**Background**

We sell collectors' reproductions of 1950s playthings through museum and gift shops. The shop chains reopen our price every season. We want a wind-up tin toy robot for adult collectors. It stands on a shelf, and its owner winds it with a loose key and lets it walk across a table. It is a middle-priced gift: cost matters, but it must feel like real metal and clockwork.

**Goals**

- It walks forward on two legs, and each foot visibly leaves the table.
- One full winding carries it at least 250 mm and lasts at least 12 s on a smooth tabletop.
- Run down, it stands by itself.
- It has a square head with a face, an aerial, hanging arms and an instrument chest. Fine detail may be printed.
- No screws show anywhere.

**Constraints**

- 50,000 a year, each with its key.
- At most 120 mm high and 60 mm wide, without the key.
- At most 65 g with the key, for small-parcel post.
- No batteries.
- Owners keep turning after the spring is full. Fingers then put up to 0.15 N m on the key, and nothing may break.
- Dry indoor use, a few windings a week. It is never opened for repair.
- It mates with nothing but its own key and the table.

---

**What the walk asks of the spring**

The load is small and the time is long. At about 55 g the robot weighs 0.54 N. It must cover 250 mm, take at least 12 s over it, and lift its feet. The harshest load comes from the owner: 150 N mm on the key with the spring already full.

First, the legs. If they only swing about a fixed hip, the feet never leave the table, and each would need a roller with a ratchet. So I hang each leg on a crank pin and let its forked top slide on a guide pin 16 mm above the crankshaft. With a throw of 1.1 mm the foot rises 2.2 mm. The sole is 46.5 mm below the crank pin, so it strokes 2 × 1.1 × 62.5/16 = 8.6 mm. Two steps make at most 17.2 mm for each crank turn.

A throw of 1.5 would give longer steps. It would also tilt the body 5.4° each way instead of 3.9°, and raise the lifting torque from 0.54 × 1.1 = 0.59 N mm to 0.81. I keep 1.1.

The spring is a strip of 0.15 × 4.6 × 520 mm on a 6 mm core. It gives 22 N mm fully wound, seven turns from slack, or about 3.2 N mm a turn. Its bending stress is 6 × 22/(4.6 × 0.15²) = 1,275 MPa, which asks for tempered strip.

One winding is six turns. Geared 3:1, that is 18 crank turns and 310 mm before any slip, too little in hand. Geared 8:1 on an 8-tooth pinion, the main gear has 64 teeth and a 32 mm pitch circle, in a torso 28 mm deep. I take 40 teeth on 8, module 0.5.

At the crank that leaves 22/5 = 4.4 N mm when wound, against 0.59 needed. With one turn left it is 0.64, which friction will eat. I therefore expect a stall with one to two turns left, and count on 25 crank turns. They must yield 10 mm each of the possible 17.2. One mesh also turns the right way: wound clockwise from the robot's right, the raised foot goes forward.

**Holding back a strong spring**

A wound spring gives seven times the lifting torque, so unchecked it would race. For 25 turns in 12 s the crank may average 2.1 rev/s. A fan brake at even 50 rev/s would need more than 20:1 from the crank, so at least one more pair of gears and usually two. Instead a 7-tooth pinion on the same main gear drives a 14-point star wheel. This rocks an anchor with a 1.9 g steel weight on a 14 mm arm, and the weight's inertia sets the pace.

**A clockwork 10.6 mm wide**

Two plates of 0.4 mm zinc-plated steel hold everything. Their punched holes are the bearings, 0.08 mm over the shafts. At 50,000 a year progressive dies pay, and one stroke pierces all the bearing holes of a plate. The left plate also carries folded walls, whose tangs lock the right one.

I leave the spring open. A barrel would be a drawn cup with a lid. Three tongues of the left plate and a flange on the core keep the coils off the shafts and gears just as well. The core is moulded acetal, because it needs a flange, a lip for the spring and a square bore in one piece.

The main gear runs loose on the arbor. A spring-steel disc on the arbor's square drops two pawls into its windows, so the key slips one way and the spring drives the other.

Shafts are headed from wire. Star wheel, anchor and both pinions press on knurled seats up to collars. Pinions and cranks are die-cast zinc, since pinions 1.8 mm long and cranks with a pin and a blind bore don't suit blanking. Flats on the two ends of the crankshaft face opposite ways and set the cranks half a turn apart.

**Standing on one foot**

Each leg is one stamping of 0.5 mm steel: fork, crank boss, flanged shank, sole and two bars. The bars reach 5.1 mm past the robot's middle, so one foot supports the whole body. Both feet have their bars on the same lines. When the feet pass, one is 2.2 mm higher, and its bars go over the others.

The heel lies 14.5 mm behind the shank's middle. Even with that foot fully forward, it is 11.6 mm behind the torso's seam and catches a backward rock. A raised rib, a strap, and a ring on the guide pin hold each leg sideways. A drawn foot shell and a folded shank cover dress it.

**A skin without screws**

Torso and head are each two drawn halves of 0.22 mm steel, painted. A torso drawn as one box with a flat back would be twice as deep to draw. The back half laps 1.2 mm over the front.

At the shoulders and roof, a tab of each half goes through a common washer, and the two are spread. Under the torso a red pan ties both halves with one wrapped tab each. Head, ears, foot shells and covers are tabbed too. An A-shaped frame is tabbed to the back.

The aerial is a coil of 0.4 mm spring wire, whose ends hook into the head beneath the ears. Each arm has three links of 0.4 mm steel on loose brass eyelets. They hang from brass caps on a 1.5 mm rod. There are no cables.

**Building it by hand**

The left plate lies in a nest. The spring goes in between the tongues, and the shafts stand in the nest's bushes. Their right pivots stick out 1.7, 1.2 and 0.7 mm, so they find the right plate's holes one after another. Then the tangs are folded, and shoulder rod, cranks, legs, rings and straps follow.

The motor is oiled and tried before the torso closes round it. The torso's last tabs are folded from outside, and the finished arms are pressed on the rod last. After that the toy is not opened.

**Against the brief**

- Height: met, about 105 mm at the top of a step, of 120 allowed. Width: met, 50.6 mm over the rod caps, of 60.
- Mass: estimated at 58 g with the 3 g key, to be weighed.
- Walking forward, and distance: to be tested. I estimate about 300 mm.
- Duration: to be tested. I estimate 16 to 19 s oiled, but only 12 to 14 s if the pallets run dry. Should dry samples fall short of 12 s, the anchor needs a heavier weight.
- Feet leave the table: met, 2.2 mm, less about 0.4 mm at the outer edge when all play is taken up.
- Standing when run down: to be tested. In mid-stroke one foot's bars support it from 8 mm ahead of the seam to 14 mm behind it; at the ends of the stroke they lie 4.3 mm further forward or back. The centre of mass has to be worked out from the model, and the bars moved if it lies too near either end. The first samples must show where the weight lies.
- Head with a face, aerial, arms and instrument chest: met. Eyes, nose, mouth and the instruments' frames are embossed. Printed dial faces aren't in the model yet.
- No screws, no batteries: met.
- Real metal: met, only the spring's core is plastic, and it is hidden.
- Dry indoor use: met, the steel is painted, zinc-plated or blackened.
- Fit of the key: met, a 2.5 mm socket on a 2.4 mm square.
- A few windings a week, without repair: to be tested, above all on the spring.
- 0.15 N m on the key: to be tested. The arbor's 2.4 mm square sees about 50 MPa. The closed coils have a radius of 5.9 mm, so they pull the post with 150/5.9 = 25 N. That bends the eye's root to about 25 × 0.855/0.01725 = 1,240 MPa, if the post gives it no support. The spring's hook on the core sees up to 150/3.1 = 48 N, less what the coils' friction takes. The key's wings would come near yield if only the metal in the stem's slot carried them. I chose to have no overwind clutch, so these pieces need a trial to destruction. Before that, the bending in the spring's hook has to be worked out. This stays open: if a piece yields below 0.15 N m, it must be made stronger, or a clutch added.
- Price, and the hand assembly of 50,000 a year: not costed.

Other weak spots are known. The robot veers, so its bars are trued by hand after a first walk. It may fall if the crank runs much above 3 rev/s, so its speed just after winding must be measured before release, and the anchor slowed with more weight if it gets there. With all play opened, the gears' contact ratio is only about 1.1. The right arm hangs over the key hole and must be swung aside to wind.

design.py (build123d, millimetres) builds the pieces and their assembly, and ends with product, the parts list, where each made piece names the folder of its shop programs. Its other words: bodies: what moves as one, the first standing still; joins: how the copies of a body hold; joints: a tree, each at 0 in the pose drawn; stops: copies that meet at the end of a range; loops: pins that close a linkage; couples: gears, screws, belts and cables; followers: pushed along until they touch; springs: their two ends; order: each copy with the way it comes from, and how far; show: about six seconds of the product at work; along: threaded on before the wire is fixed; beside: lies by the product; pushed: stays until it is moved on; bends: pressed aside as the other moves; yearly: how many are made in a year; spec: the ratings, loads, sizes and flows of such a product; balances: it walks, flies, swims or balances. Part 1 of 2:

FILE: design.py
"""Key-wound walking tin robot: drawn tinplate shells, tabbed together round a clockwork that cranks two legs."""
import functools
import math
from collections import namedtuple

from build123d import *


# Heights are those of the robot standing upright; +x is its left side, and it walks toward -y.

# ---- Sheet and tabs
TIN = 0.22  # shells, ears, leg covers
LAP, LAP_GAP = 1.2, 0.05  # each back half laps over its front half
BACK = TIN + LAP_GAP  # how much larger a back half is
TAB_W, TAB_FOLD, TAB_R = 2.2, 1.6, 0.15  # a tin tab: width, folded length, inside radius
SLOT_W, SLOT_EXTRA = 0.5, 0.3  # its slot: width, and length beyond the tab's
SEAM_TAB_W, SEAM_FOLD, SEAM_RELIEF = 2.6, 2.5, 0.2  # at a seam a tab of each half goes through one washer, and the two are spread
WASHER_L, WASHER_W, WASHER_T, WASHER_SLOT = 5, 2.8, 0.3, 0.55
RUN_ON = 7  # the forms of the shells run on past the seam, where the rim is trimmed
PLAY, BEARING_PLAY = 0.1, 0.08  # loose holes over their pins, and the clockwork's bearings over their shafts
BITE, CAST_BITE = 0.04, 0.02  # a hole that is pressed on is so much smaller: in steel or brass, and in zinc

# ---- Torso
TORSO_Z, TORSO_W, TORSO_H, TORSO_D = 24, 35, 44, 14  # underside, width, height, depth of one half
CORNER_CUT, HIP_CUT = 3, 2  # the upper and the lower corners are cut off
BEVEL, BEVEL_DEEP, BELLY_DEEP, TORSO_R = 3, 3.5, 2.5, 1.5
PANEL_BEAD, GAUGE_BEAD = (2.1, 0.5), (1.5, 0.4)  # raised instrument frames: width, height
PANEL, METER = (0, 15, 27, 22.6, 3.4), (-7.1, 33, 14.2, 10.2, 2.2)  # x, z, width, height, corner
DIAL = (6.9, 33.3, 11.2)  # x, z, diameter
HATCH_W, HATCH_Y = 28, (-11, 10.4)  # opening for the legs and the motor pan
KEY_HOLE = 5.6

# ---- Head, measured from the top of the torso
HEAD_W, HEAD_H, HEAD_D, HEAD_R = 25, 28.4, 11.5, 1.8
CROWN_W, TEMPLE_Z, BROW_Z, BROW_DEEP = 15.5, 25, 24.2, 6
JAW_Z, CHIN_Z, CHIN_BEVEL = 5.6, 2.8, 1.8
NECK_W, NECK_D, NECK_R, NECK_GAP, NECK_END = 19.4, 9.3, 1.2, 0.4, 4
NECK_TAB_X, NECK_TAB_Y, NECK_LUG_W = 6.7, -2, 3.4  # two tabs in front, and one on each side
EYE_X, EYE_Z, EYE_D, EYE_RING, EYE_H = 6, 18.2, 7.8, 1, 0.6
NOSE_W, NOSE_Z, NOSE_TOP, NOSE_TIP, NOSE_WALL, NOSE_H = 6, 12.5, 17.6, 14, 0.45, 1.3
MOUTH, LIP_W, LIP_H = (0, 8.9, 17.6, 4.4, 1.1), 1, 0.25
EAR_Z, EAR_D, EAR_H, EAR_R, EAR_RING, EAR_SUNK = 15, 9.4, 2, 1.1, 5, 0.2
EAR_TAB_W, EAR_NOTCH = 1.8, (1.2, 0.4)
ANTENNA_WIRE, COIL_D, COIL_L, COIL_TURNS, COIL_Z = 0.4, 7, 23.4, 19.5, 32.4
ANTENNA_Y, ANTENNA_KNEE, ANTENNA_R = -0.3, 24.6, 1.2
HOOK_Z, HOOK_L, HOOK_R, HOOK_HOLE = 17, 2.2, 0.6, 1.2  # hooked in under the ears

# ---- Easel on the back
EASEL_T, EASEL_H, EASEL_TOP, EASEL_FOOT, EASEL_BAR = 0.3, 26, 7, 22, 3.6
EASEL_Z, EASEL_GAP, EASEL_RAKE = 32, 1.6, 6  # its top edge on the torso (below the motor's lugs), that edge's stand-off, degrees

# ---- Arms
ROD_Z, ROD_D, ROD_L = 62, 1.5, 50.6
ROD_SEAT, ROD_COLLAR = 1.8, 2.6  # plain wire, knurled into the right side plate up to a collar
CAP_D, CAP_L, CAP_NECK, CAP_RIM = 4.2, 2.5, 2.4, 3.2  # pressed on by a flat anvil, which stops on the rod's end
ARM_T, ARM_GAP, LINK = 0.4, 0.1, 12.8
UPPER_ARM, FOREARM = (5.1, 4, 22), (4.5, 4, 16)  # radius at the top, at the bottom, of the waist
HAND_R, HAND_W, HAND_L, HAND_JAW, HAND_NOTCH, HAND_BEND = 4, 10.4, 13.6, 2.8, 4.4, 15
EYELET_D, EYELET_BORE, EYELET_HEAD, EYELET_FLANGE, EYELET_RIM, RIM_T = 2.2, 1.5, 3.7, 0.35, 3, 0.7
ELBOW_SWING, WRIST_SWING = 150, 111  # each way, until the links meet

# ---- Legs and feet
LEG_T, LEG_R, LEG_X, LEG_W, LEG_FLANGE = 0.5, 0.4, 6.5, 11, 2
LEG_L, LEG_SET = 46.5, 6.5  # crank pin to sole; the shank stands so far behind the pin
SHANK_H, SHANK_ROOT = 26, 7.6
BOSS_D, BOSS_H, THIGH_W, FORK_W, SIDE_PLAY = 5.4, 1.5, 10.4, 5.8, 0.2
EYE_W, EYE_L, EYE_RAIL = 7.6, 6.8, 2  # the arbor passes through an eye in the thigh
COVER_W, COVER_OUT, COVER_CUT, COVER_Z, COVER_TAB_Z = 9, 6.8, 1.2, (6, 26), 17.5
FOOT_W, FOOT_H, FOOT_R, SKIRT = 15, 9, 2.2, 1.9
TOE, HEEL = -15, 14.5  # the leading heel must land well behind the centre of mass
FOOT_TOP = (1.2, 9.2, -8, 7.5)  # the flat top: x from, x to, y from, y to
SOLE_LIP = 0.15
BAR_W, BAR_L, BAR_Y, BAR_DIP = 2.2, 11.6, (-9.8, 12.9), 3  # the tips are bent down level with the foot's tabs, and are set by hand for a straight walk

# ---- Clockwork, in (y, z) from the winding arbor
ARBOR_AT = (2.5, 37.5)
MODULE, SHIFT, PINION_TIP, GEAR_BACKLASH, PINION_BACKLASH = 0.5, 0.45, 0.9, 0.08, 0.02
GEAR_TEETH, CRANK_TEETH, ESCAPE_TEETH = 40, 8, 7
CRANK_BEARING, ESCAPE_BEARING = 129, 75  # degrees from +y, seen from the arbor
THROW, GUIDE_RISE, PIN_D = 1.1, 16, 2  # a longer throw rocks the toy onto its back; crank pins and guide pin
WIRE, SEAT_D, SEAT_LEAD, COLLAR_D, COLLAR_L = 1.5, 1.6, 0.4, 2.6, 0.5  # a wheel slips over the wire and a cone, and is pressed on a knurled seat up to a collar
PIVOT_D, PIVOT_POINT, NEST_REACH = 1, 0.35, 2  # the left pivots stand in the assembly nest, which keeps their shafts upright
ESCAPE_LEAD, ANCHOR_LEAD, POST_LEAD = 1.7, 1.2, 0.7  # the right ones stand out so far, and find their holes one after another
CRANK_WEB, CRANK_FLOOR, CRANK_FLAT = 5, 0.6, 1.1  # a crank is clocked by a flatted tip, and pressed to its floor on a knurl behind that
CRANK_SEAT_D, CRANK_KNURL = 1.4, 0.7  # the ends are thinner than the wire, so that their knurls pass through the pinion and the bearings
POST_AT = (-12.2, -2)
FRAME_T, FRAME_R, FRAME_W, TANG_R, TANG_W, TANG_FOLD = 0.4, 0.4, 10.6, 0.2, 1.6, 2
FRAME_FOOT, FRAME_TOP, FRAME_FRONT, FRAME_BROW = -13.2, 29.4, -16, -11.8
END_WALLS, END_WALL_H, TOP_WALL, TOP_WALL_Z = (-12.2, 5.8), 3.6, (-0.5, 5.5), 28.4
FRAME_TOE, TOE_DROP, RELIEF = (-10, 3.6), 1.1, 0.8  # the plates' toes stand in the pan
LUG_Z, LUG_W = 22, 2.4  # lugs through the torso's back
RIB_Z, RIB_L, RIB_W, PAD_D = -6.3, 9, 1.2, 3.4
STIRRUP_SPAN, STIRRUP_W, STRAP_W, STRAP_END = 20.4, 3, 3.4, 1.1  # two ears of a side plate, and the strap across them
GUARDS, GUARD_R, GUARD_W, GUARD_GAP = (48, 102, 156), 10.2, 2.4, 0.5  # tongues of the left plate keep the spring off the fast shafts
PAN_H, PAN_R, PAN_GAP, PAN_TAB_W, PAN_WRAP = 2.1, 1.2, 0.3, 2.8, 90
SQUARE, SQUARE_CORNER, JOURNAL_D, ARBOR_COLLAR, ARBOR_PIVOT, ARBOR_END = 2.4, 3.1, 3.5, 5, 2.2, -16
GEAR_T, GEAR_X, GEAR_HUB = 0.6, -2.4, 0.6
WINDOWS, WINDOW_L, WINDOW_W = 8, 3.2, 2
DISC_T, DISC_D = 0.2, 17
PAWL_R, PAWL_W, PAWL_ARC, PAWL_KNEE, PAWL_GAP, PAWL_DIP = 6.4, 1.4, 70, 26, 0.5, 10
CORE_D, CORE_FLAT, SHIELD_D, SHIELD_T, SHIELD_X = 6, 2, 21, 0.8, -0.7  # the spring's core, and its flange that shields the gears
CORE_GRIP, CORE_RIB, CORE_LEAD = 0.1, 0.5, 0.3  # its bore clears the square, and only two crush ribs on the thick walls are tight: by how much, their diameter, the lead-in
SPRING_T, SPRING_W, SPRING_L, SPRING_X, SPRING_ARCS = 0.15, 4.6, 520, 0.2, 24
SPRING_GROWTH = (0.25, 0.35)  # of the radius in half a turn, least and most
CATCH_R, CATCH_ARC, CATCH_L, SPRING_EYE = 0.65, 100, 0.2, 322  # the inner end's hook: radius, degrees, tip; degrees of the outer end's eye
WIND_TURNS, REST_TURNS = 6, 1  # one winding, until the coils close, and what is left in the spring when the toy stalls
STAR_T, STAR_POINTS, STAR_D, STAR_ROOT = 0.6, 14, 13.2, 9.2
ANCHOR_T, ANCHOR_RISE, ANCHOR_HUB, PALLET_SPREAD, PALLET_TIP_R, PALLET_L = 0.8, 8.6, 1.8, 30, 5.9, 2.5
ENTRY_PALLET, EXIT_PALLET = (30, -10), (52, 20)  # degrees: the working face off the wheel's tangent, the back off its radius; neither locks under a friction of 0.8
ANCHOR_SWING = (-9, 18)  # until a pallet lies at the bottom of a gap
WEIGHT_D, WEIGHT_L, WEIGHT_STEM, WEIGHT_ARM, WEIGHT_BEARING = 6.5, 7.2, 2.6, 14, 183
WEIGHT_RIM = 0.3  # its stem is riveted to a low head, which swings clear of the right plate
PINION_X, PINION_L, RING_D, RING_L = -2.9, 1.8, 3.4, 1.2

# ---- Key
KEY_D, KEY_STEM, KEY_SOCKET, SOCKET_L, KEY_FORK, KEY_PEG = 4.6, 21, 2.5, 7, 3.4, 1.4
KEY_T, KEY_LOBE, KEY_SPAN, KEY_EYE, KEY_RISE, KEY_BRIDGE = 0.8, 8.4, 21.4, 2.8, 5.6, 7
KEY_AT = (-12, 76)

CRANK_TURN, STAR_TURN = 41.8, 24


def polar(r, degrees, centre=(0, 0)):
    return centre[0] + r * math.cos(math.radians(degrees)), centre[1] + r * math.sin(math.radians(degrees))


CRANK_AT = polar(MODULE * (GEAR_TEETH + CRANK_TEETH) / 2, CRANK_BEARING)
ESCAPE_AT = polar(MODULE * (GEAR_TEETH + ESCAPE_TEETH) / 2, ESCAPE_BEARING)
GUIDE_AT = polar(GUIDE_RISE, 90, CRANK_AT)
ANCHOR_AT = polar(ANCHOR_RISE, 90, ESCAPE_AT)
WEIGHT_AT = polar(WEIGHT_ARM, WEIGHT_BEARING)
ROD_AT = (-ARBOR_AT[0], ROD_Z - ARBOR_AT[1])
LEG_MID = CRANK_AT[0] + LEG_SET
INNER = FRAME_W / 2 - FRAME_T  # inner face of a side plate
SHOULDER = INNER - PLAY  # shoulders of the shafts
PAD_H = LEG_X - PLAY - FRAME_W / 2
FRAME_BACK = TORSO_D + LAP_GAP - ARBOR_AT[0]
GUIDE_RING_X = LEG_X + LEG_T + SIDE_PLAY
CRANK_X, WEB_END = FRAME_W / 2 + PLAY, LEG_X + BOSS_H - SIDE_PLAY  # faces of a crank's web
PAN_ENDS, PAN_Z = (HATCH_Y[0] + PAN_GAP, HATCH_Y[1] - PAN_GAP), ARBOR_AT[1] + FRAME_FOOT - TORSO_Z - PLAY / 2  # on the torso
DISC_X = GEAR_X + GEAR_T + PLAY
ARM_X = ROD_L / 2 - CAP_L - ARM_GAP - ARM_T  # inner face of the upper arm
ARM_STEP = ARM_T + ARM_GAP


# ======================================================================== sketch and sheet-metal helpers
Bend = namedtuple("Bend", "start end angle radius")  # what lies to the left of start -> end turns up


def k_factor(radius, t):
    return 0.38 if radius <= t else 0.43 if radius <= 3 * t else 0.5


def allowance(t, radius, angle=90):
    return math.radians(abs(angle)) * (radius + k_factor(radius, t) * t)


def setback(t, radius, angle=90):
    """From a bend's outside corner back to its line in the flat."""
    return (radius + t) * math.tan(math.radians(abs(angle)) / 2) - allowance(t, radius, angle) / 2


def across(u, v0, v1, way, angle, radius):
    """A bend along v at u, of what lies toward way."""
    return Bend(*[(u, v1 + 0.01), (u, v0 - 0.01)][::way], angle, radius)


def along(v, u0, u1, way, angle, radius):
    """A bend along u at v, of what lies toward way."""
    return Bend(*[(u0 - 0.01, v), (u1 + 0.01, v)][::way], angle, radius)


def folded(sheet, t, bends):
    """Sketched bends on a flat that stands on z = 0, listed from the base outward."""
    up = Vector(0, 0, 1)
    for start, end, angle, radius in reversed(bends):
        line = Vector(end) - Vector(start)
        way, width = line.normalized(), allowance(t, radius, angle)
        out = up.cross(way)
        root = Vector(start) - out * width / 2
        zone = Solid.make_box(line.length, width, t + 0.02, Plane(root - up * 0.01, x_dir=way, z_dir=up))
        sections = [f for s in sheet.solids() for part in (s & zone).solids() for f in part.faces() if abs((f.center() - root).dot(out)) < 1e-5]
        beyond = sections[0].center() + out * (width + 0.005)
        hinge = Axis(root + up * (t + radius if angle > 0 else -radius), way if angle > 0 else -way)
        parts = [s.translate(-out * width).rotate(hinge, abs(angle)) if s.is_inside(beyond) else s for s in sheet.cut(zone).solids()]
        sheet = parts[0].fuse(*parts[1:], *[Solid.revolve(f, abs(angle), hinge) for f in sections]).clean()
    return sheet


def outline(corners):
    """A face through corners (u, v) or (u, v, radius)."""
    if sum(a[0] * b[1] - a[1] * b[0] for a, b in zip(corners, [*corners[1:], corners[0]])) < 0:
        corners = corners[::-1]
    points, ends, edges = [Vector(c[0], c[1]) for c in corners], [], []
    for k, corner in enumerate(corners):
        way_in, way_out = (points[k] - points[k - 1]).normalized(), (points[(k + 1) % len(points)] - points[k]).normalized()
        reach = corner[2] * math.tan(math.radians(way_in.get_angle(way_out)) / 2) if len(corner) > 2 else 0
        ends.append((points[k] - way_in * reach, points[k] + way_out * reach, way_in))
    for (_, last, _), (start, end, way_in) in zip([ends[-1], *ends], ends):
        if (start - last).dot(way_in) < -1e-6:
            raise ValueError(f"no room for the radius near {start}")
        edges += [Edge.make_line(last, start)] if (start - last).length > 1e-6 else []
        edges += [Edge.make_tangent_arc(start, way_in, end)] if (end - start).length > 1e-6 else []
    return Sketch([Face(Wire(edges))])


def both_sides(half):
    """The corners of one half, and their mirror images about u = 0."""
    return [*half, *[(-c[0], *c[1:]) for c in reversed(half)]]


def ribbon(steps, t, start=(0, 0), heading=0):
    """The edge view of a strip: each step is a straight length, or (angle, inside radius)."""
    with BuildSketch() as sketch:
        with BuildLine():
            at = start
            Line(polar(t / 2, heading + 90, at), polar(t / 2, heading - 90, at))
            for step in steps:
                if isinstance(step, tuple):
                    angle, radius = step
                    side = math.copysign(90, angle)
                    centre = polar(radius + t / 2, heading + side, at)
                    for r in (radius, radius + t):
                        ThreePointArc(*[polar(r, heading - side + angle * k / 2, centre) for k in range(3)])
                    heading += angle
                    at = polar(radius + t / 2, heading - side, centre)
                else:
                    for side in (90, -90):
                        Line(polar(t / 2, heading + side, at), polar(t / 2, heading + side, polar(step, heading, at)))
                    at = polar(step, heading, at)
            Line(polar(t / 2, heading + 90, at), polar(t / 2, heading - 90, at))
        make_face()
    return sketch.sketch


def strip_length(steps, t):
    return sum(math.radians(abs(s[0])) * (s[1] + t / 2) if isinstance(s, tuple) else s for s in steps)


def tab(at, way, toward, steps, width, tip=0):
    """A tin tab that leaves a rim along way; its bends turn toward, and tip is the radius of its corners."""
    plane = Plane(at, x_dir=way, z_dir=Vector(way).cross(Vector(toward)))
    strip = Solid.extrude(plane.offset(-width / 2) * ribbon([0.3, *[s for s in steps if s]], TIN, (-0.3, 0)).face(), plane.z_dir * width)
    return strip.fillet(tip, strip.edges().filter_by(lambda e: abs(e.length - TIN) < 1e-6).sort_by_distance(at)[-2:]) if tip else strip


def fold(steps, is_set):
    """The part of a tab that is straight until it is set."""
    return steps if is_set else [strip_length(steps, TIN)]


def through(depth):
    """A tab's steps: through a wall whose far face lies at depth."""
    return [depth - TAB_R, (90, TAB_R), TAB_FOLD]


Cut = namedtuple("Cut", "axis corners span")  # a punch along an axis; corners (u, v, radius) on the next two axes
NEXT_AXES = {"X": Plane.YZ, "Y": Plane.ZX, "Z": Plane.XY}


def oblong(u, v, du, dv, radius=0.1):
    return [(u + i * du / 2, v + j * dv / 2, radius) for i, j in ((-1, -1), (1, -1), (1, 1), (-1, 1))]


def punched(cut):
    plane = NEXT_AXES[cut.axis].offset(cut.span[0])
    return Solid.extrude(plane * outline(cut.corners).face(), plane.z_dir * (cut.span[1] - cut.span[0]))


def pillow(corners, front, back, bevels, radius, grow):
    """A prism along y through (x, z) corners, bevelled by planes (point, normal), with all edges rounded; grow offsets it."""
    with BuildPart() as body:
        with BuildSketch(Plane.XZ.offset(-back + radius)):
            add(outline(corners))
            offset(amount=-radius, kind=Kind.INTERSECTION)
        extrude(amount=back - front - 2 * radius)
        for point, normal in bevels:
            split(bisect_by=Plane(point, z_dir=normal).offset(-radius), keep=Keep.BOTTOM)
        offset(amount=radius + grow, kind=Kind.ARC)
    return body.part


def crown(width, height):
    """Radius of the arc that rises by height over width."""
    return (width**2 / 4 + height**2) / (2 * height)


def frame_bead(x, z, w, h, corner, face, width, height, grow):
    """A round rib in the shape of a frame, raised from the face at y = -face."""
    radius = crown(width, height)
    path = Plane.XZ.offset(face + height - radius) * outline(oblong(x, z, w - width, h - width, max(corner - width / 2, radius + 0.05))).wire()
    return Solid.sweep(Face(Wire.make_circle(radius + grow, Plane(path @ 0, z_dir=path % 0))), path)


def ring_bead(x, z, d, face, width, height, grow):
    radius = crown(width, height)
    return Solid.make_torus((d - width) / 2, radius + grow, Plane.XZ.offset(face + height - radius).shift_origin((x, -face - height + radius, z)))


def corner_seats(corners, grow):
    """The middle and the outward normal of a cut-off corner, on both sides."""
    (x0, z0), (x1, z1) = corners
    normal = Vector(z1 - z0, 0, x0 - x1).normalized()
    middle = Vector((x0 + x1) / 2, 0, (z0 + z1) / 2) + normal * grow
    return [(Vector(s * middle.X, 0, middle.Z), Vector(s * normal.X, 0, normal.Z)) for s in (1, -1)]


SEAM_ROOT = TAB_R + TIN + 0.01  # a seam tab turns out so far from the seam


def seam_tabs(corners, way, is_set):
    """On the front half (way -1) or the back one: they stand out from the rim, and are folded back over the washer."""
    wall = BACK * (way > 0)
    steps = [(90, TAB_R), round(BACK - wall + WASHER_T - 2 * TAB_R, 3), *fold([(90, TAB_R), SEAM_FOLD], is_set)]
    return [tab(at + Vector(0, way * SEAM_ROOT, 0), (0, -way, 0), normal, steps, SEAM_TAB_W, 1.2) for at, normal in corner_seats(corners, wall - TIN / 2)]


def seam_notches(corners, way):
    """The rim is cut back to the root of each tab."""
    return [Plane(at + Vector(0, way * (SEAM_ROOT - LAP), 0), x_dir=(0, 1, 0), z_dir=normal) * Solid.make_box(2 * LAP, SEAM_TAB_W + 2 * SEAM_RELIEF, 2).translate((-LAP, -SEAM_TAB_W / 2 - SEAM_RELIEF, -1))
            for at, normal in corner_seats(corners, 0)]


def washer_places(corners):
    return [Plane(at, x_dir=(0, 1, 0), z_dir=normal).location for at, normal in corner_seats(corners, BACK)]


def washer_flat():
    with BuildSketch() as flat:
        SlotOverall(WASHER_L, WASHER_W, rotation=90)
        RectangleRounded(WASHER_SLOT, SEAM_TAB_W + SLOT_EXTRA, 0.15, mode=Mode.SUBTRACT)
    return flat.sketch


def make_seam_washer():
    with BuildPart() as washer:
        extrude(washer_flat(), WASHER_T)
    return washer.part


Emboss = namedtuple("Emboss", "at length width height hole")  # the flat top; round if length = width; a negative height goes down


def embossed(sheet, t, forms):
    """Forms with walls at 45 degrees; the underside is the same shape one thickness lower."""
    for at, length, width, height, hole in forms:
        h, plane = abs(height), Plane((*at, 0 if height > 0 else t), x_dir=(1, 0, 0), z_dir=(0, 0, height))
        with BuildPart() as mound:
            for z, spread in ((0, 2 * h), (h, 0)):
                with BuildSketch(Plane.XY.offset(z)):
                    Circle((width + spread) / 2) if length == width else SlotOverall(length + spread, width + spread)
            loft(ruled=True)
        sheet = sheet + plane.offset(t) * mound.part - plane * mound.part
        if hole:
            sheet -= Solid.make_cylinder(hole / 2, h + 2 * t, plane)
    return sheet


def lathe_section(steps, bore=0):
    """Half section of a round piece from (diameter, from, to) steps along z."""
    return [(bore / 2, steps[0][1]), *[(d / 2, z) for d, *ends in steps for z in ends], (bore / 2, steps[-1][2])]


def pointed(section, lead=0.15, taper=1):
    """Lead-in chamfers on both ends of a half section, taper times as long as deep."""
    (r0, z0), (r1, z1) = section[1], section[-2]
    return [section[0], (r0 - lead, z0), (r0, z0 + lead * taper), *section[2:-2], (r1, z1 - lead * taper), (r1 - lead, z1), section[-1]]


def revolved(section):
    with BuildPart() as piece:
        revolve(Plane.XZ * outline(section), Axis.Z)
    return piece.part


def unrolled(rim, neck, bore=0, height=RIM_T):
    """Length of plain neck that is spread into a rim of that height."""
    return height * (rim**2 - bore**2) / (neck**2 - bore**2)


# ======================================================================== torso
HIP = [(TORSO_W / 2 - HIP_CUT, 0), (TORSO_W / 2, HIP_CUT)]
SHOULDER_CORNER = [(TORSO_W / 2, TORSO_H - CORNER_CUT), (TORSO_W / 2 - CORNER_CUT, TORSO_H)]
EASEL_DROP = EASEL_H * math.cos(math.radians(EASEL_RAKE))
EASEL_LEG_X = (EASEL_FOOT - EASEL_BAR) / 2
EASEL_SLOT = EASEL_T + LAP_GAP - SLOT_W / 2  # middle of a slot, from the tab's outer face: folding draws the tab to the inner edge


def torso_block(grow):
    """Front half of the bevelled box."""
    corners, bevels = both_sides(HIP + SHOULDER_CORNER), []
    for (x0, z0), (x1, z1) in zip(corners, corners[1:] + corners[:1]):
        deep = BELLY_DEEP if z0 == z1 == 0 else BEVEL_DEEP
        bevels.append(((x0, deep - TORSO_D, z0), Vector(z1 - z0, 0, x0 - x1).normalized() * deep + Vector(0, -BEVEL, 0)))
    return pillow(corners, -TORSO_D, RUN_ON + 2 * TORSO_R, bevels, TORSO_R, grow)


@functools.cache
def torso_front_form(grow):
    with BuildPart() as form:
        add(torso_block(grow))
        add(frame_bead(*PANEL, TORSO_D, *PANEL_BEAD, grow))
        add(frame_bead(*METER, TORSO_D, *GAUGE_BEAD, grow))
        add(ring_bead(*DIAL, TORSO_D, *GAUGE_BEAD, grow))
    return form.part


@functools.cache
def torso_back_form(grow):
    return torso_block(BACK + grow).mirror(Plane.XZ)


def notch(way, end, width, radius, middle=0):
    """Corners (y, across) of a notch that runs from the rim of that half to y = end."""
    rim = (LAP if way < 0 else 0) - way * 0.2
    return [(rim, middle - width / 2), (end, middle - width / 2, radius), (end, middle + width / 2, radius), (rim, middle + width / 2)]


def rod_notches(way):
    return punched(Cut("X", notch(way, way * (ROD_D / 2 + PLAY), ROD_D + 2 * PLAY, 0.8, ROD_Z - TORSO_Z), (-TORSO_W, TORSO_W)))


def hatch(way, width, radius, middle=0):
    return Cut("Z", [(x, y, *rest) for y, x, *rest in notch(way, HATCH_Y[way > 0], width, radius, middle)], (-1, 2))


def torso_openings(way):
    """The hatch underneath, on each side of the pan's tab, and the key hole in the right side."""
    return [*[hatch(way, (HATCH_W - PAN_TAB_W) / 2, 0.5, s * (HATCH_W + PAN_TAB_W) / 4) for s in (1, -1)],
            Cut("X", notch(way, ARBOR_AT[0] + way * KEY_HOLE / 2, KEY_HOLE, 2.7 if way > 0 else 1.5, ARBOR_AT[1] - TORSO_Z), (-TORSO_W / 2 - 1, 1 - TORSO_W / 2))]


NECK_TABS = [place for s in (1, -1) for place in (((s * NECK_TAB_X, TIN / 2 - NECK_D), (0, 1)), ((s * (NECK_W - TIN) / 2, NECK_TAB_Y), (s, 0)))]  # place, and the way it is folded
TORSO_FRONT_CUTS = [
    *torso_openings(-1),
    *[Cut("Z", oblong(*at, *(TAB_W + SLOT_EXTRA, SLOT_W)[::1 if dy else -1]), (TORSO_H - 1, TORSO_H + 1)) for at, (_, dy) in NECK_TABS],
]
TORSO_BACK_CUTS = [
    *torso_openings(1),
    *[Cut("Y", oblong(*slot), (TORSO_D - 1, TORSO_D + 1)) for slot in (
        *[(ARBOR_AT[1] + LUG_Z - TORSO_Z, s * (INNER + FRAME_T / 2), LUG_W + SLOT_EXTRA, FRAME_T + 2 * PLAY) for s in (1, -1)],
        *[(EASEL_Z - EASEL_DROP + EASEL_SLOT, s * EASEL_LEG_X, SLOT_W, TAB_W + SLOT_EXTRA) for s in (1, -1)],
        (EASEL_Z - EASEL_SLOT, 0, SLOT_W, TAB_W + SLOT_EXTRA))],
]


def belly_tab(way, is_set):
    """It leaves the hatch's edge, runs down through the floor of the motor pan, and is wrapped up round its end; so the pan ties both halves."""
    z, bend = TIN / 2 - BACK * (way > 0), TAB_R + TIN / 2
    steps = [PAN_GAP + PAN_R, (90, TAB_R), z - bend - (PAN_Z - PAN_H + TAB_R), *fold([(90, TAB_R), (PAN_WRAP, PAN_R)], is_set)]
    return tab((0, HATCH_Y[way > 0], z), (0, -way, 0), (0, 0, -1), steps, PAN_TAB_W)


def torso_tabs(way, is_set):
    return [*seam_tabs(SHOULDER_CORNER, way, is_set), belly_tab(way, is_set)]


def make_torso_front(is_set=True):
    with BuildPart() as shell:
        add(torso_front_form(0))
        add(torso_front_form(-TIN), mode=Mode.SUBTRACT)
        split(bisect_by=Plane.XZ.offset(-LAP), keep=Keep.TOP)
        add([*map(punched, [*TORSO_FRONT_CUTS, hatch(-1, PAN_TAB_W, 0)]), *seam_notches(SHOULDER_CORNER, -1), rod_notches(-1)], mode=Mode.SUBTRACT)
        add(torso_tabs(-1, is_set))
    return shell.part


def make_torso_back(is_set=True):
    with BuildPart() as shell:
        add(torso_back_form(0))
        add(torso_back_form(-TIN), mode=Mode.SUBTRACT)
        split(bisect_by=Plane.XZ, keep=Keep.BOTTOM)
        add([*map(punched, [*TORSO_BACK_CUTS, hatch(1, PAN_TAB_W, 0)]), *seam_notches(SHOULDER_CORNER, 1), rod_notches(1)], mode=Mode.SUBTRACT)
        add(torso_tabs(1, is_set))
    return shell.part


def easel_pattern():
    """An A with a cross bar, top edge at v = 0; its top and its two feet turn in to the torso's back and end in tabs."""
    t, r, ends = EASEL_T, EASEL_T, []
    for corner, way, angle, stand in ((0, 1, 90 - EASEL_RAKE, EASEL_GAP), (-EASEL_H, -1, 90 + EASEL_RAKE, EASEL_GAP + EASEL_H * math.sin(math.radians(EASEL_RAKE)))):
        line = corner - way * setback(t, r, angle)
        shoulder = line + way * (stand - setback(t, r, angle))
        fold = shoulder + way * (TIN - TAB_R + allowance(t, TAB_R) / 2)
        ends.append((line, shoulder, fold, fold + way * (TAB_FOLD + 0.4), angle))
    (top, top_shoulder, top_fold, top_end, top_angle), (foot, foot_shoulder, foot_fold, foot_end, foot_angle) = ends
    outer, inner, x, w = EASEL_FOOT / 2, EASEL_FOOT / 2 - EASEL_BAR, EASEL_LEG_X, TAB_W / 2
    knee, neck = foot + 2, top - 2
    inside = lambda v: inner + (EASEL_TOP / 2 - outer) * (v - knee) / (neck - knee)
    bar = knee + 6
    with BuildSketch() as flat:
        add(outline(both_sides([
            (inside(bar), bar, 0.5), (inner, knee, 2), (inner, foot_shoulder), (x - w, foot_shoulder), (x - w, foot_end, 0.2), (x + w, foot_end, 0.2), (x + w, foot_shoulder), (outer, foot_shoulder),
            (outer, knee, 2), (EASEL_TOP / 2, neck, 2), (EASEL_TOP / 2, top_shoulder), (w, top_shoulder), (w, top_end, 0.2)])))
        add(outline(both_sides([(inside(bar + EASEL_BAR), bar + EASEL_BAR, 0.5), (inside(neck - 4), neck - 4, 0.5)])), mode=Mode.SUBTRACT)
    bends = [along(top, -EASEL_TOP / 2, EASEL_TOP / 2, 1, top_angle, r), *[along(foot, s * x - EASEL_BAR / 2, s * x + EASEL_BAR / 2, -1, foot_angle, r) for s in (1, -1)]]
    tabs = [along(top_fold, -w, w, 1, 90, TAB_R), *[along(foot_fold, s * x - w, s * x + w, -1, 90, TAB_R) for s in (1, -1)]]
    return flat.sketch, bends, tabs


def make_easel(is_set=True):
    flat, bends, tabs = easel_pattern()
    with BuildPart() as easel:
        extrude(flat, EASEL_T)
        add(folded(easel.part, EASEL_T, bends + tabs * is_set), mode=Mode.REPLACE)
    return easel.part


# ======================================================================== head
ROOF = [(HEAD_W / 2, TEMPLE_Z), (CROWN_W / 2, HEAD_H)]
ROOF_SEAT = [tuple(0.8 * low + 0.2 * high for low, high in zip(*ROOF)), ROOF[1]]  # the washers lie high on the slopes, clear of the antenna
EAR_TAB_Y = (EAR_D - TIN) / 2
EAR_X = HEAD_W / 2 + BACK


def head_block(grow):
    """Front half of skull and neck."""
    brow = ((0, -HEAD_D, BROW_Z), (0, BROW_Z - HEAD_H, BROW_DEEP))
    chin = ((0, -HEAD_D, CHIN_Z + CHIN_BEVEL), (0, -1, -1))
    with BuildPart() as block:
        add(pillow(both_sides([(NECK_W / 2 - 1, CHIN_Z - 1), (HEAD_W / 2, JAW_Z), *ROOF]), -HEAD_D, RUN_ON + 2 * HEAD_R, [brow, chin], HEAD_R, grow))
        add(pillow(both_sides([(NECK_W / 2, -NECK_END), (NECK_W / 2, EAR_Z)]), -NECK_D, RUN_ON + 2 * NECK_R, [], NECK_R, grow))
    return block.part


@functools.cache
def head_front_form(grow):
    eyeball = crown(EYE_D - 2 * EYE_RING - 0.4, EYE_H)
    with BuildPart() as form:
        add(head_block(grow))
        for x in (EYE_X, -EYE_X):
            add(ring_bead(x, EYE_Z, EYE_D, HEAD_D, EYE_RING, LIP_H, grow))
            with Locations((x, eyeball - EYE_H - HEAD_D, EYE_Z)):
                Sphere(eyeball + grow)
        add(frame_bead(*MOUTH, HEAD_D, LIP_W, LIP_H, grow))
        with BuildSketch(Plane.XZ.offset(HEAD_D + grow)) as base:  # the nose: a steep wall, and a three-sided tip on it
            Polygon((-NOSE_W / 2, NOSE_Z), (NOSE_W / 2, NOSE_Z), (0, NOSE_TOP), align=None)
            offset(amount=0.5 * grow - 0.01, kind=Kind.INTERSECTION)
        with BuildSketch(Plane.XZ.offset(HEAD_D + NOSE_WALL + 0.8 * grow)) as ridge:
            add(base.sketch_local)
            offset(amount=-0.6 * NOSE_WALL + 0.2 * grow, kind=Kind.INTERSECTION)
        loft([base.sketch.face(), ridge.sketch.face(), Vertex(0, -HEAD_D - NOSE_H - 1.2 * grow, NOSE_TIP)], ruled=True)
    return form.part


@functools.cache
def head_back_form(grow):
    return head_block(BACK + grow).mirror(Plane.XZ)


HEAD_SIDES = ((-EAR_X - 1, -EAR_X + 1), (EAR_X - 1, EAR_X + 1))
HEAD_FRONT_CUTS = [
    *[Cut("X", oblong(-EAR_TAB_Y, EAR_Z, SLOT_W + PLAY, EAR_TAB_W + SLOT_EXTRA), span) for span in HEAD_SIDES],
    *[Cut("X", oblong(ANTENNA_Y, HOOK_Z + 0.3, ANTENNA_WIRE + PLAY, HOOK_HOLE, 0.2), span) for span in HEAD_SIDES],
]
HEAD_BACK_CUTS = [Cut("X", oblong(EAR_TAB_Y, EAR_Z, SLOT_W + PLAY, EAR_TAB_W + SLOT_EXTRA), span) for span in HEAD_SIDES]


def make_head_front(is_set=True):
    with BuildPart() as shell:
        add(head_front_form(0))
        add(head_front_form(-TIN), mode=Mode.SUBTRACT)
        split(bisect_by=Plane.XZ.offset(-LAP), keep=Keep.TOP)
        split(bisect_by=Plane.XY.offset(NECK_GAP), keep=Keep.TOP)
        add([*map(punched, HEAD_FRONT_CUTS), *seam_notches(ROOF_SEAT, -1)], mode=Mode.SUBTRACT)
        add(seam_tabs(ROOF_SEAT, -1, is_set))
        for at, (dx, dy) in NECK_TABS:  # four lugs stand on the torso, and their tabs go through it
            with Locations((*at, NECK_GAP / 2)):
                Box(NECK_LUG_W, TIN, NECK_GAP, rotation=(0, 0, 90 * dx))
            add(tab((*at, 0), (0, 0, -1), (dx, dy, 0), fold(through(TIN), is_set), TAB_W))
    return shell.part


def make_head_back(is_set=True):
    with BuildPart() as shell:
        add(head_back_form(0))
        add(head_back_form(-TIN), mode=Mode.SUBTRACT)
        split(bisect_by=Plane.XZ, keep=Keep.BOTTOM)
        split(bisect_by=Plane.XY.offset(NECK_GAP), keep=Keep.TOP)
        add([*map(punched, HEAD_BACK_CUTS), *seam_notches(ROOF_SEAT, 1)], mode=Mode.SUBTRACT)
        add(seam_tabs(ROOF_SEAT, 1, is_set))
    return shell.part


@functools.cache
def ear_form(grow):
    """A shallow cup with a ring groove in its face."""
    r, top, groove = EAR_D / 2 + grow, EAR_H + grow, EAR_RING / 2
    return revolved([(0, -RUN_ON), (r, -RUN_ON), (r, top, EAR_R + grow), (groove + 0.5 + grow / 5, top, 0.5 + grow), (groove, top - EAR_SUNK + grow / 12, 0.3 - grow), (groove - 0.5 - grow / 5, top, 0.5 + grow), (0, top)])


def make_ear(is_set=True):
    with BuildPart() as ear:
        add(ear_form(0))
        add(ear_form(-TIN), mode=Mode.SUBTRACT)
        tabs = [tab((0, way * (EAR_TAB_Y - 0.04), 0), (0, 0, -1), (0, -way, 0), fold(through(depth), is_set), EAR_TAB_W) for way, depth in ((-1, BACK + TIN), (1, TIN))]  # one in each half of the head, folded with a rod through the neck
        if not is_set:  # as drawn, they are curved like the wall
            tabs = [(ear.part & Pos(t.center()) * Box(EAR_TAB_W, 1, t.bounding_box().size.Z, mode=Mode.PRIVATE)) for t in tabs]
        split(bisect_by=Plane.XY, keep=Keep.TOP)
        Box(2 * EAR_D, EAR_NOTCH[0], 2 * EAR_NOTCH[1], mode=Mode.SUBTRACT)  # for the antenna's leg
        add(tabs)
    return ear.part


ANTENNA_X = (HEAD_W + ANTENNA_WIRE) / 2
COIL_R, COIL_PITCH = (COIL_D - ANTENNA_WIRE) / 2, COIL_L / COIL_TURNS


def antenna_leg():
    """Corners of the right leg, from its hook up to the coil; the left one is the same turned half round."""
    climb = Vector(COIL_PITCH, 0, 2 * math.pi * COIL_R).normalized()
    coil = Vector(-COIL_L / 2, COIL_R, COIL_Z)
    return [Vector(HOOK_L - ANTENNA_X, 0, HOOK_Z), Vector(-ANTENNA_X, 0, HOOK_Z), Vector(-ANTENNA_X, 0, ANTENNA_KNEE), coil - climb * 1.2, coil]


def make_antenna():
    with BuildPart() as antenna:
        with BuildLine() as leg:
            corners = antenna_leg()
            at = corners[0]
            for before, corner, after, radius in zip(corners, corners[1:], corners[2:], (HOOK_R, ANTENNA_R, ANTENNA_R)):
                way_in, way_out = (corner - before).normalized(), (after - corner).normalized()
                reach = radius * math.tan(math.radians(way_in.get_angle(way_out)) / 2)
                Line(at, corner - way_in * reach)
                at = corner + way_out * reach
                TangentArc(corner - way_in * reach, at, tangent=way_in)
            Line(at, corners[-1])
        half_turn = Plane((-COIL_L / 2, 0, COIL_Z), x_dir=(0, 1, 0), z_dir=(1, 0, 0)) * Edge.make_helix(COIL_PITCH, COIL_PITCH / 2, COIL_R)
        coil = [half_turn.rotate(Axis((0, 0, COIL_Z), (1, 0, 0)), 180 * k).translate((k * COIL_PITCH / 2, 0, 0)) for k in range(round(2 * COIL_TURNS))]
        path = Wire([*leg.edges(), *coil, *[e.rotate(Axis.Z, 180) for e in leg.edges()]])
        with BuildSketch(Plane(path @ 0, z_dir=path % 0)):
            Circle(ANTENNA_WIRE / 2)
        sweep(path=path, clean=False)
    return antenna.part


# ======================================================================== arms
def link_flat(top, bottom, waist, top_hole, bottom_hole):
    """Two round ends, one link apart, with a hollow waist."""
    drop = ((top + waist) ** 2 - (bottom + waist) ** 2 + LINK**2) / (2 * LINK)
    side = math.sqrt((top + waist) ** 2 - drop**2)
    on_top, on_bottom = Vector(side, -drop) * top / (top + waist), Vector(0, -LINK) + Vector(side, LINK - drop) * bottom / (bottom + waist)
    with BuildSketch() as flat:
        with BuildLine():
            ThreePointArc(on_top, (0, top), (-on_top.X, on_top.Y))
            ThreePointArc(on_bottom, (0, -LINK - bottom), (-on_bottom.X, on_bottom.Y))
            for s in (1, -1):
                ThreePointArc((s * on_top.X, on_top.Y), (s * (side - waist), -drop), (s * on_bottom.X, on_bottom.Y))
        make_face()
        Circle(top_hole / 2, mode=Mode.SUBTRACT)
        with Locations((0, -LINK)):
            Circle(bottom_hole / 2, mode=Mode.SUBTRACT)
    return flat.sketch


def upper_arm_flat():
    return link_flat(*UPPER_ARM, CAP_NECK + 2 * PLAY, EYELET_D + 2 * PLAY)


def forearm_flat():
    return link_flat(*FOREARM, EYELET_D, EYELET_D + 2 * PLAY)


def make_upper_arm():
    with BuildPart() as link:
        extrude(upper_arm_flat(), ARM_T)
    return link.part


def make_forearm():
    with BuildPart() as link:
        extrude(forearm_flat(), ARM_T)
    return link.part


def hand_pattern():
    """An open spanner, whose jaws are bent in toward the body."""
    knuckle = -FOREARM[1] - 1
    with BuildSketch() as flat:
        add(outline(both_sides([(HAND_JAW / 2, HAND_NOTCH - HAND_L, 1.3), (HAND_JAW / 2, -HAND_L, 0.5), (HAND_JAW / 2 + 1.4, -HAND_L, 0.8), (HAND_W / 2 - 0.3, knuckle - 3.2, 12), (HAND_W / 2 - 0.3, knuckle + 2, 20), (HAND_R - 0.2, HAND_R, HAND_R - 0.3)])))
        Circle(EYELET_D / 2, mode=Mode.SUBTRACT)
    return flat.sketch, [along(knuckle, -HAND_W / 2, HAND_W / 2, -1, -HAND_BEND, 2 * ARM_T)]


def make_hand():
    flat, bends = hand_pattern()
    with BuildPart() as hand:
        extrude(flat, ARM_T)
        add(folded(hand.part, ARM_T, bends), mode=Mode.REPLACE)
    return hand.part


def eyelet_section(is_set=True):
    grip = 2 * ARM_STEP
    tail = [(EYELET_RIM, -grip - RIM_T, -grip), (EYELET_D, -grip, 0)] if is_set else [(EYELET_D, -grip - unrolled(EYELET_RIM, EYELET_D, EYELET_BORE), 0)]
    section = lathe_section([*tail, (EYELET_HEAD, 0, EYELET_FLANGE)], EYELET_BORE)
    return [*section[:-2], (EYELET_HEAD / 2, EYELET_FLANGE / 2), (EYELET_HEAD / 2 - 0.4, EYELET_FLANGE), section[-1]]


def make_eyelet(is_set=True):
    return revolved(eyelet_section(is_set))


def cap_section(is_set=True):
    grip = ARM_T + 2 * ARM_GAP
    tail = [(CAP_RIM, -grip - RIM_T, -grip), (CAP_NECK, -grip, 0)] if is_set else [(CAP_NECK, -grip - unrolled(CAP_RIM, CAP_NECK, ROD_D - BITE), 0)]
    return pointed(lathe_section([*tail, (CAP_D, 0, CAP_L)], ROD_D - BITE))


def make_rod_cap(is_set=True):
    return revolved(cap_section(is_set))


ROD_KNURL = (-FRAME_W / 2, 1 - FRAME_W / 2)
ROD_SECTION = pointed(lathe_section([(ROD_D, -ROD_L / 2, ROD_KNURL[0] - COLLAR_L), (ROD_COLLAR, ROD_KNURL[0] - COLLAR_L, ROD_KNURL[0]), (ROD_SEAT, *ROD_KNURL), (ROD_D, ROD_KNURL[1] + SEAT_LEAD, ROD_L / 2)]), 0.3)


def make_shoulder_rod():
    return revolved(ROD_SECTION)


# ======================================================================== legs
FOOT_TABS = [((FOOT_W / 2, TOE), (0, 1)), ((FOOT_W / 2, HEEL), (0, -1)), ((FOOT_W, (TOE + HEEL) / 2), (-1, 0))]  # place on the rim, and the way in


def leg_pattern(side):
    """Fork, crank boss, flanged shank, sole and balance bars in one blank; the crank pin is the origin. side is 1 for the left leg."""
    t, r, back = LEG_T, LEG_R, setback(LEG_T, LEG_R)
    ankle, zone = back - LEG_L, allowance(t, r)
    sole = lambda x, y, *radius: (LEG_SET + y, ankle + back - x, *radius)  # x from the plate's inner face
    flange, web, root = LEG_W / 2 - back, LEG_W / 2 - 2 * back + LEG_FLANGE, SHANK_ROOT / 2
    low, high, knee = ankle + zone / 2 + 1.2, SHANK_H - LEG_L, -16
    slot, fork = PIN_D / 2 + PLAY / 2, GUIDE_RISE + THROW + 0.9
    edges = []
    for s, end, bar in ((-1, TOE - SOLE_LIP, BAR_Y[0]), (1, HEEL + SOLE_LIP, BAR_Y[1])):
        relief, notch = LEG_W / 2 - 0.7, end - s * (SOLE_LIP + TIN + PLAY)
        shank = [(LEG_W / 2, knee, 1), (LEG_W / 2, high + 2), (flange - zone / 2 - 0.6, high + 1), (flange - zone / 2 - 0.6, high), (web, high, 0.3), (web, low, 0.3), (root, low, 0.3)]
        edges.append([(LEG_SET + s * u, *rest) for u, *rest in shank] + [
            sole(t + r + 0.6, s * root, 0.3), sole(t + r + 0.6, s * relief, 0.3), sole(0, s * relief, 0.3),
            sole(0, bar - s * BAR_W / 2, 0.3), sole(-BAR_L, bar - s * BAR_W / 2, 1), sole(-BAR_L, bar + s * BAR_W / 2, 1), sole(0, bar + s * BAR_W / 2, 0.3),
            sole(0, end, 1.5 if s < 0 else 0.3), *[sole(FOOT_W / 2 + i * (TAB_W + SLOT_EXTRA) / 2, y) for i, y in ((-1, end), (-1, notch), (1, notch), (1, end))], sole(FOOT_W + SOLE_LIP, end, FOOT_R)])
    outer = [sole(x, (TOE + HEEL) / 2 + i * (TAB_W + SLOT_EXTRA) / 2) for i, x in ((-1, FOOT_W + SOLE_LIP), (-1, FOOT_W - TIN - PLAY), (1, FOOT_W - TIN - PLAY), (1, FOOT_W + SOLE_LIP))]
    eye_u, eye_v = -CRANK_AT[0], -CRANK_AT[1]
    rail = eye_u + EYE_W / 2 + EYE_RAIL
    tine = [(THIGH_W / 2, 3, 4), (FORK_W / 2, 11, 4), (FORK_W / 2, fork, 1), (slot, fork, 0.5), (slot, GUIDE_RISE - THROW - 1.5, 1)]
    thigh = [(rail, eye_v - EYE_L / 2, 2), (rail, eye_v + EYE_L / 2 + 1, 4), *both_sides(tine), (-THIGH_W / 2, -3.5, 3)]
    flip = lambda corners: [(side * u, *rest) for u, *rest in corners]
    window = (COVER_W / 2 - TIN - 0.25, flange + zone / 2 + 0.2)
    with BuildSketch() as flat:
        add(outline(flip(edges[0] + outer + edges[1][::-1] + thigh)))
        add(outline(flip(oblong(eye_u, eye_v, EYE_W, EYE_L, 2.5))), mode=Mode.SUBTRACT)
        for s in (1, -1):  # windows for the cover's tabs run through the flanges' bends
            add(outline(flip(oblong(LEG_SET + s * sum(window) / 2, COVER_TAB_Z - LEG_L, window[1] - window[0], TAB_W + SLOT_EXTRA))), mode=Mode.SUBTRACT)
    mid = side * LEG_SET
    bends = [*[across(mid + s * flange, low, high, s, 90, r) for s in (1, -1)], along(ankle, mid - root, mid + root, -1, 90, r)]
    dip = sole(TIN / math.sin(math.radians(BAR_DIP)) - BAR_L, 0)[1]
    bends += [along(dip, mid + side * y - BAR_W / 2, mid + side * y + BAR_W / 2, 1, -BAR_DIP, 4 * t) for y in BAR_Y]
    return flat.sketch, bends, [Emboss((0, 0), BOSS_D, BOSS_D, BOSS_H, PIN_D + PLAY)]


def leg_plate(side):
    flat, bends, forms = leg_pattern(side)
    with BuildPart() as leg:
        extrude(flat, LEG_T)
        add(embossed(leg.part, LEG_T, forms), mode=Mode.REPLACE)
        add(folded(leg.part, LEG_T, bends), mode=Mode.REPLACE)
    return leg.part


def make_left_leg_plate():
    return leg_plate(1)


def make_right_leg_plate():
    return leg_plate(-1)


def cover_pattern():
    """A channel with cut-off corners; v is the height above the sole's underside."""
    t, r, back = TIN, 0.6, setback(TIN, 0.6, 45)
    first = COVER_W / 2 - COVER_CUT - back
    second = first + COVER_CUT * math.sqrt(2) - 2 * back
    edge = second + COVER_OUT - LEG_T - COVER_CUT - back
    fold = edge + LEG_T - TAB_R + allowance(t, TAB_R) / 2
    end, (low, high), tab_low, tab_high = fold + TAB_FOLD + 0.2, COVER_Z, COVER_TAB_Z - TAB_W / 2, COVER_TAB_Z + TAB_W / 2
    flat = outline(both_sides([(edge, low, 0.3), (edge, tab_low), (end, tab_low, 0.4), (end, tab_high, 0.4), (edge, tab_high), (edge, high, 0.3)]))
    return flat, [across(s * u, low, high, s, -45, r) for u in (first, second) for s in (1, -1)], [across(s * fold, tab_low, tab_high, s, -90, TAB_R) for s in (1, -1)]


def make_leg_cover(is_set=True):
    flat, bends, tabs = cover_pattern()
    with BuildPart() as cover:
        extrude(flat, TIN)
        add(folded(cover.part, TIN, bends + tabs * is_set), mode=Mode.REPLACE)
    return cover.part


@functools.cache
def foot_form(side, grow):
    """x from the leg plate's inner face, z from the top of the sole."""
    (x0, x1, y0, y1), high = FOOT_TOP, FOOT_H - LEG_T
    corners = [(0, -RUN_ON), (FOOT_W, -RUN_ON), (FOOT_W, SKIRT), (x1, high), (x0, high), (0, SKIRT)]
    slopes = [((0, TOE, SKIRT), (0, SKIRT - high, y0 - TOE)), ((0, HEEL, SKIRT), (0, high - SKIRT, HEEL - y1))]
    form = pillow(corners, TOE, HEEL, slopes, FOOT_R, grow)
    return form if side > 0 else form.mirror(Plane.YZ)


def foot_notch(side):
    """For the leg."""
    return Cut("Z", oblong(side * (COVER_OUT - 0.4) / 2, 0, COVER_OUT + 1, LEG_W + 0.6, 0.5), (-1, FOOT_H))

def foot_shell(side, is_set):
    with BuildPart() as shell:
        add(foot_form(side, 0))
        add(foot_form(side, -TIN), mode=Mode.SUBTRACT)
        split(bisect_by=Plane.XY, keep=Keep.TOP)
        add(punched(foot_notch(side)), mode=Mode.SUBTRACT)
        for (x, y), (dx, dy) in FOOT_TABS:
            add(tab((side * (x + dx * TIN / 2), y + dy * TIN / 2, 0), (0, 0, -1), (side * dx, dy, 0), fold(through(LEG_T), is_set), TAB_W))
    return shell.part


def make_left_foot(is_set=True):
    return foot_shell(1, is_set)


def make_right_foot(is_set=True):
    return foot_shell(-1, is_set)


# ======================================================================== motor frame
TANG_Z = FRAME_FOOT + END_WALL_H / 2 + 0.1
TOP_TANG = sum(TOP_WALL) / 2
PAN_MID, PAN_L, PAN_W = sum(PAN_ENDS) / 2, PAN_ENDS[1] - PAN_ENDS[0], FRAME_W + 2 * BACK
LUG_FOLD = FRAME_BACK + TIN - TANG_R + allowance(FRAME_T, TANG_R) / 2


def tanged(line, way, reach, low, high, middle):
    """Corners (out, along) of a flange that has a shoulder reach from its bend line, and a tang beyond it; and the tang's fold."""
    fold, w = reach + FRAME_T - TANG_R + allowance(FRAME_T, TANG_R) / 2, TANG_W / 2
    corners = [(reach, low), (reach, middle - w), (fold + TANG_FOLD, middle - w, 0.4), (fold + TANG_FOLD, middle + w, 0.4), (reach, middle + w), (reach, high)]
    return [(line + way * d, *rest) for d, *rest in corners], line + way * fold


def side_plate_pattern(side):
    """side is 1 for the left plate, in which the motor is built: three walls and the spring's guards fold in from it, and the walls' tangs lock the right one.
    Two ears fold out from each plate, for the leg guide."""
    t, r, back, w = FRAME_T, FRAME_R, setback(FRAME_T, FRAME_R), TANG_W / 2
    reach, wall_top = FRAME_W - t - back, FRAME_FOOT + END_WALL_H
    ear_low, ear_high = RIB_Z - STIRRUP_W / 2, RIB_Z + STIRRUP_W / 2
    lug = [(FRAME_BACK, LUG_Z - LUG_W / 2), (LUG_FOLD + TANG_FOLD, LUG_Z - LUG_W / 2, 0.5), (LUG_FOLD + TANG_FOLD, LUG_Z + LUG_W / 2, 0.5), (FRAME_BACK, LUG_Z + LUG_W / 2)]
    bends, tabs, ends = [], [across(LUG_FOLD, LUG_Z - LUG_W / 2, LUG_Z + LUG_W / 2, 1, side * 90, TANG_R)], []
    for s, u, toe, edge in zip((-1, 1), END_WALLS, FRAME_TOE, (FRAME_FRONT, FRAME_BACK)):  # from the toe up the front edge, and up the rear one
        wall_line, ear_line = u - s * back, LEG_MID + s * (STIRRUP_SPAN / 2 - back)
        foot = [(u + s * 1.1, FRAME_FOOT, 0.5), (u + s * 1.1, wall_top, 0.5)]
        if side > 0:
            foot, fold = tanged(wall_line, s, reach, FRAME_FOOT, wall_top, TANG_Z)
            bends.append(across(wall_line, FRAME_FOOT, wall_top, s, -90, r))
            tabs.append(across(fold, TANG_Z - w, TANG_Z + w, s, -90, TANG_R))
        ear, fold = tanged(ear_line, s, GUIDE_RING_X - INNER - back, ear_low, ear_high, RIB_Z)
        bends.append(across(ear_line, ear_low, ear_high, s, side * 90, r))
        tabs.append(across(fold, RIB_Z - w, RIB_Z + w, s, side * 90, TANG_R))
        throat = s * min(s * wall_line, s * ear_line) - s * RELIEF
        ends.append([(toe, FRAME_FOOT - TOE_DROP, 0.5), (toe, FRAME_FOOT, 0.3), *foot, (throat, wall_top, 0.3), (throat, ear_low, 0.3 if s < 0 else 1.4), *ear,
                     (ear_line - s * RELIEF, ear_high, 0.3), (ear_line - s * RELIEF, ear_high + RELIEF, 0.3), (edge, ear_high + RELIEF, 1)])
    top, lances = [(TOP_WALL[1] + 1.5, FRAME_TOP, 1.5)], []
    if side > 0:
        (u0, u1), line = TOP_WALL, TOP_WALL_Z - back
        wall, fold = tanged(line, 1, reach, u0, u1, TOP_TANG)
        top = [(u1 + 2, line - 1, 1), (u1, line - 1, 0.3), *[(v, u, *radius) for u, v, *radius in wall[::-1]], (u0, line - 1, 0.3), (u0 - 1, line - 1, 0.3), (u0 - 1, FRAME_TOP, 0.5)]
        bends.append(along(line, u0, u1, 1, -90, r))
        tabs.append(along(fold, TOP_TANG - w, TOP_TANG + w, 1, -90, TANG_R))
        line, half = GUARD_R + back, GUARD_W / 2
        tip, root = line + back - (FRAME_W / 2 - SPRING_X - SIDE_PLAY), line + RELIEF
        lance = outline(both_sides([(half, tip, 0.8), (half, root, 0.2), (half + GUARD_GAP, root, 0.2), (half + GUARD_GAP, tip - GUARD_GAP, 0.8 + GUARD_GAP)]))
        for bearing in GUARDS:
            lances.append(lance.rotate(Axis.Z, bearing - 90))
            bends.append(Bend(*[polar(half + 0.01, bearing + a, polar(line, bearing)) for a in (-90, 90)], -90, r))
    front = [(FRAME_BROW, FRAME_TOP, 2), (FRAME_BROW, 14, 4), (FRAME_FRONT, 5, 4)]
    holes = [((0, 0), (ARBOR_PIVOT if side > 0 else JOURNAL_D) + BEARING_PLAY), (CRANK_AT, WIRE + BEARING_PLAY), *[(at, PIVOT_D + BEARING_PLAY) for at in (ESCAPE_AT, ANCHOR_AT, POST_AT)],
             (ROD_AT, ROD_D + 2 * PLAY if side > 0 else ROD_SEAT - BITE)]  # the knurls for the rod's caps pass through
    slots = [*[oblong(u - s * t / 2, TANG_Z, t + 2 * PLAY, TANG_W + 2 * PLAY) for s, u in zip((-1, 1), END_WALLS)], oblong(TOP_TANG, TOP_WALL_Z - t / 2, TANG_W + 2 * PLAY, t + 2 * PLAY)]
    with BuildSketch() as flat:
        add(outline(ends[1] + lug + [(FRAME_BACK, LUG_Z + 2.5, 1)] + top + front + ends[0][::-1]))
        for at, d in holes:
            with Locations(at):
                Circle(d / 2, mode=Mode.SUBTRACT)
        add(lances if side > 0 else [outline(slot) for slot in slots], mode=Mode.SUBTRACT)
    forms = [Emboss(GUIDE_AT, PAD_D, PAD_D, side * PAD_H, PIN_D + BEARING_PLAY), Emboss((LEG_MID, RIB_Z), RIB_L, RIB_W, side * PAD_H, 0)]  # the leg slides on these
    return flat.sketch, bends, tabs, forms


def side_plate(side, is_set):
    flat, bends, tabs, forms = side_plate_pattern(side)
    with BuildPart() as plate:
        extrude(flat, FRAME_T)
        add(embossed(plate.part, FRAME_T, forms), mode=Mode.REPLACE)
        add(folded(plate.part, FRAME_T, bends + tabs * is_set), mode=Mode.REPLACE)
    return plate.part


def make_left_side_plate(is_set=True):
    return side_plate(1, is_set)


def make_right_side_plate(is_set=True):
    return side_plate(-1, is_set)


def guide_flat():
    """A strap over the leg; the side plate's tangs are folded down on its outside."""
    with BuildSketch() as flat:
        RectangleRounded(STIRRUP_SPAN + 2 * STRAP_END, STRAP_W, 0.8)
        with GridLocations(STIRRUP_SPAN - FRAME_T, 0, 2, 1):
            RectangleRounded(FRAME_T + 2 * PLAY, TANG_W + 2 * PLAY, 0.1, mode=Mode.SUBTRACT)
    return flat.sketch


def make_leg_guide():
    with BuildPart() as guide:
        extrude(guide_flat(), FRAME_T)
    return guide.part


@functools.cache
def pan_form(grow):
    return pillow(both_sides([(PAN_W / 2, -PAN_H), (PAN_W / 2, RUN_ON)]), -PAN_L / 2, PAN_L / 2, [], PAN_R, grow)


PAN_CUTS = [Cut("Z", oblong(0, s * (PAN_L / 2 - PAN_R - TAB_R - TIN / 2), PAN_TAB_W + SLOT_EXTRA, SLOT_W), (-PAN_H - 1, 0)) for s in (1, -1)]


def make_motor_pan():
    with BuildPart() as pan:
        add(pan_form(0))
        add(pan_form(-TIN), mode=Mode.SUBTRACT)
        split(bisect_by=Plane.XY, keep=Keep.BOTTOM)
        add([punched(cut) for cut in PAN_CUTS], mode=Mode.SUBTRACT)
        Box(PAN_TAB_W + SLOT_EXTRA, 2 * PAN_L, 2 * (PAN_Z + BACK), mode=Mode.SUBTRACT)  # the torso's tabs cross the rim
    return pan.part


# ======================================================================== clockwork; z of each shaft is the robot's x
KEY_SQUARE, SPRING_SQUARE = (ARBOR_END, -LEG_X), (DISC_X, SHOULDER)
GEAR_SEAT, CORE_X, NEST_END = GEAR_X - GEAR_HUB - PLAY, DISC_X + DISC_T, FRAME_W / 2 + NEST_REACH
ARBOR_SECTION = pointed(lathe_section([(SQUARE_CORNER, *KEY_SQUARE), (JOURNAL_D, SEAT_LEAD - LEG_X, -SHOULDER), (ARBOR_COLLAR, -SHOULDER, GEAR_SEAT), (JOURNAL_D, GEAR_SEAT, DISC_X),
                                       (SQUARE_CORNER, *SPRING_SQUARE), (ARBOR_PIVOT, SHOULDER, LEG_X - 2 * SIDE_PLAY)]), 0.4)
STAR_X = PINION_X - COLLAR_L - STAR_T
ANCHOR_X = STAR_X + (STAR_T - ANCHOR_T) / 2
PINION_SEAT, STAR_SEAT, ANCHOR_SEAT = (PINION_X, PINION_X + PINION_L), (STAR_X - PLAY, STAR_X + STAR_T), (ANCHOR_X - PLAY, ANCHOR_X + ANCHOR_T)
BORE = SEAT_D - BITE
GUIDE_SHOULDER, GUIDE_END, CRANK_END = INNER + PAD_H, GUIDE_RING_X + RING_L + 0.3, WEB_END - CRANK_FLOOR
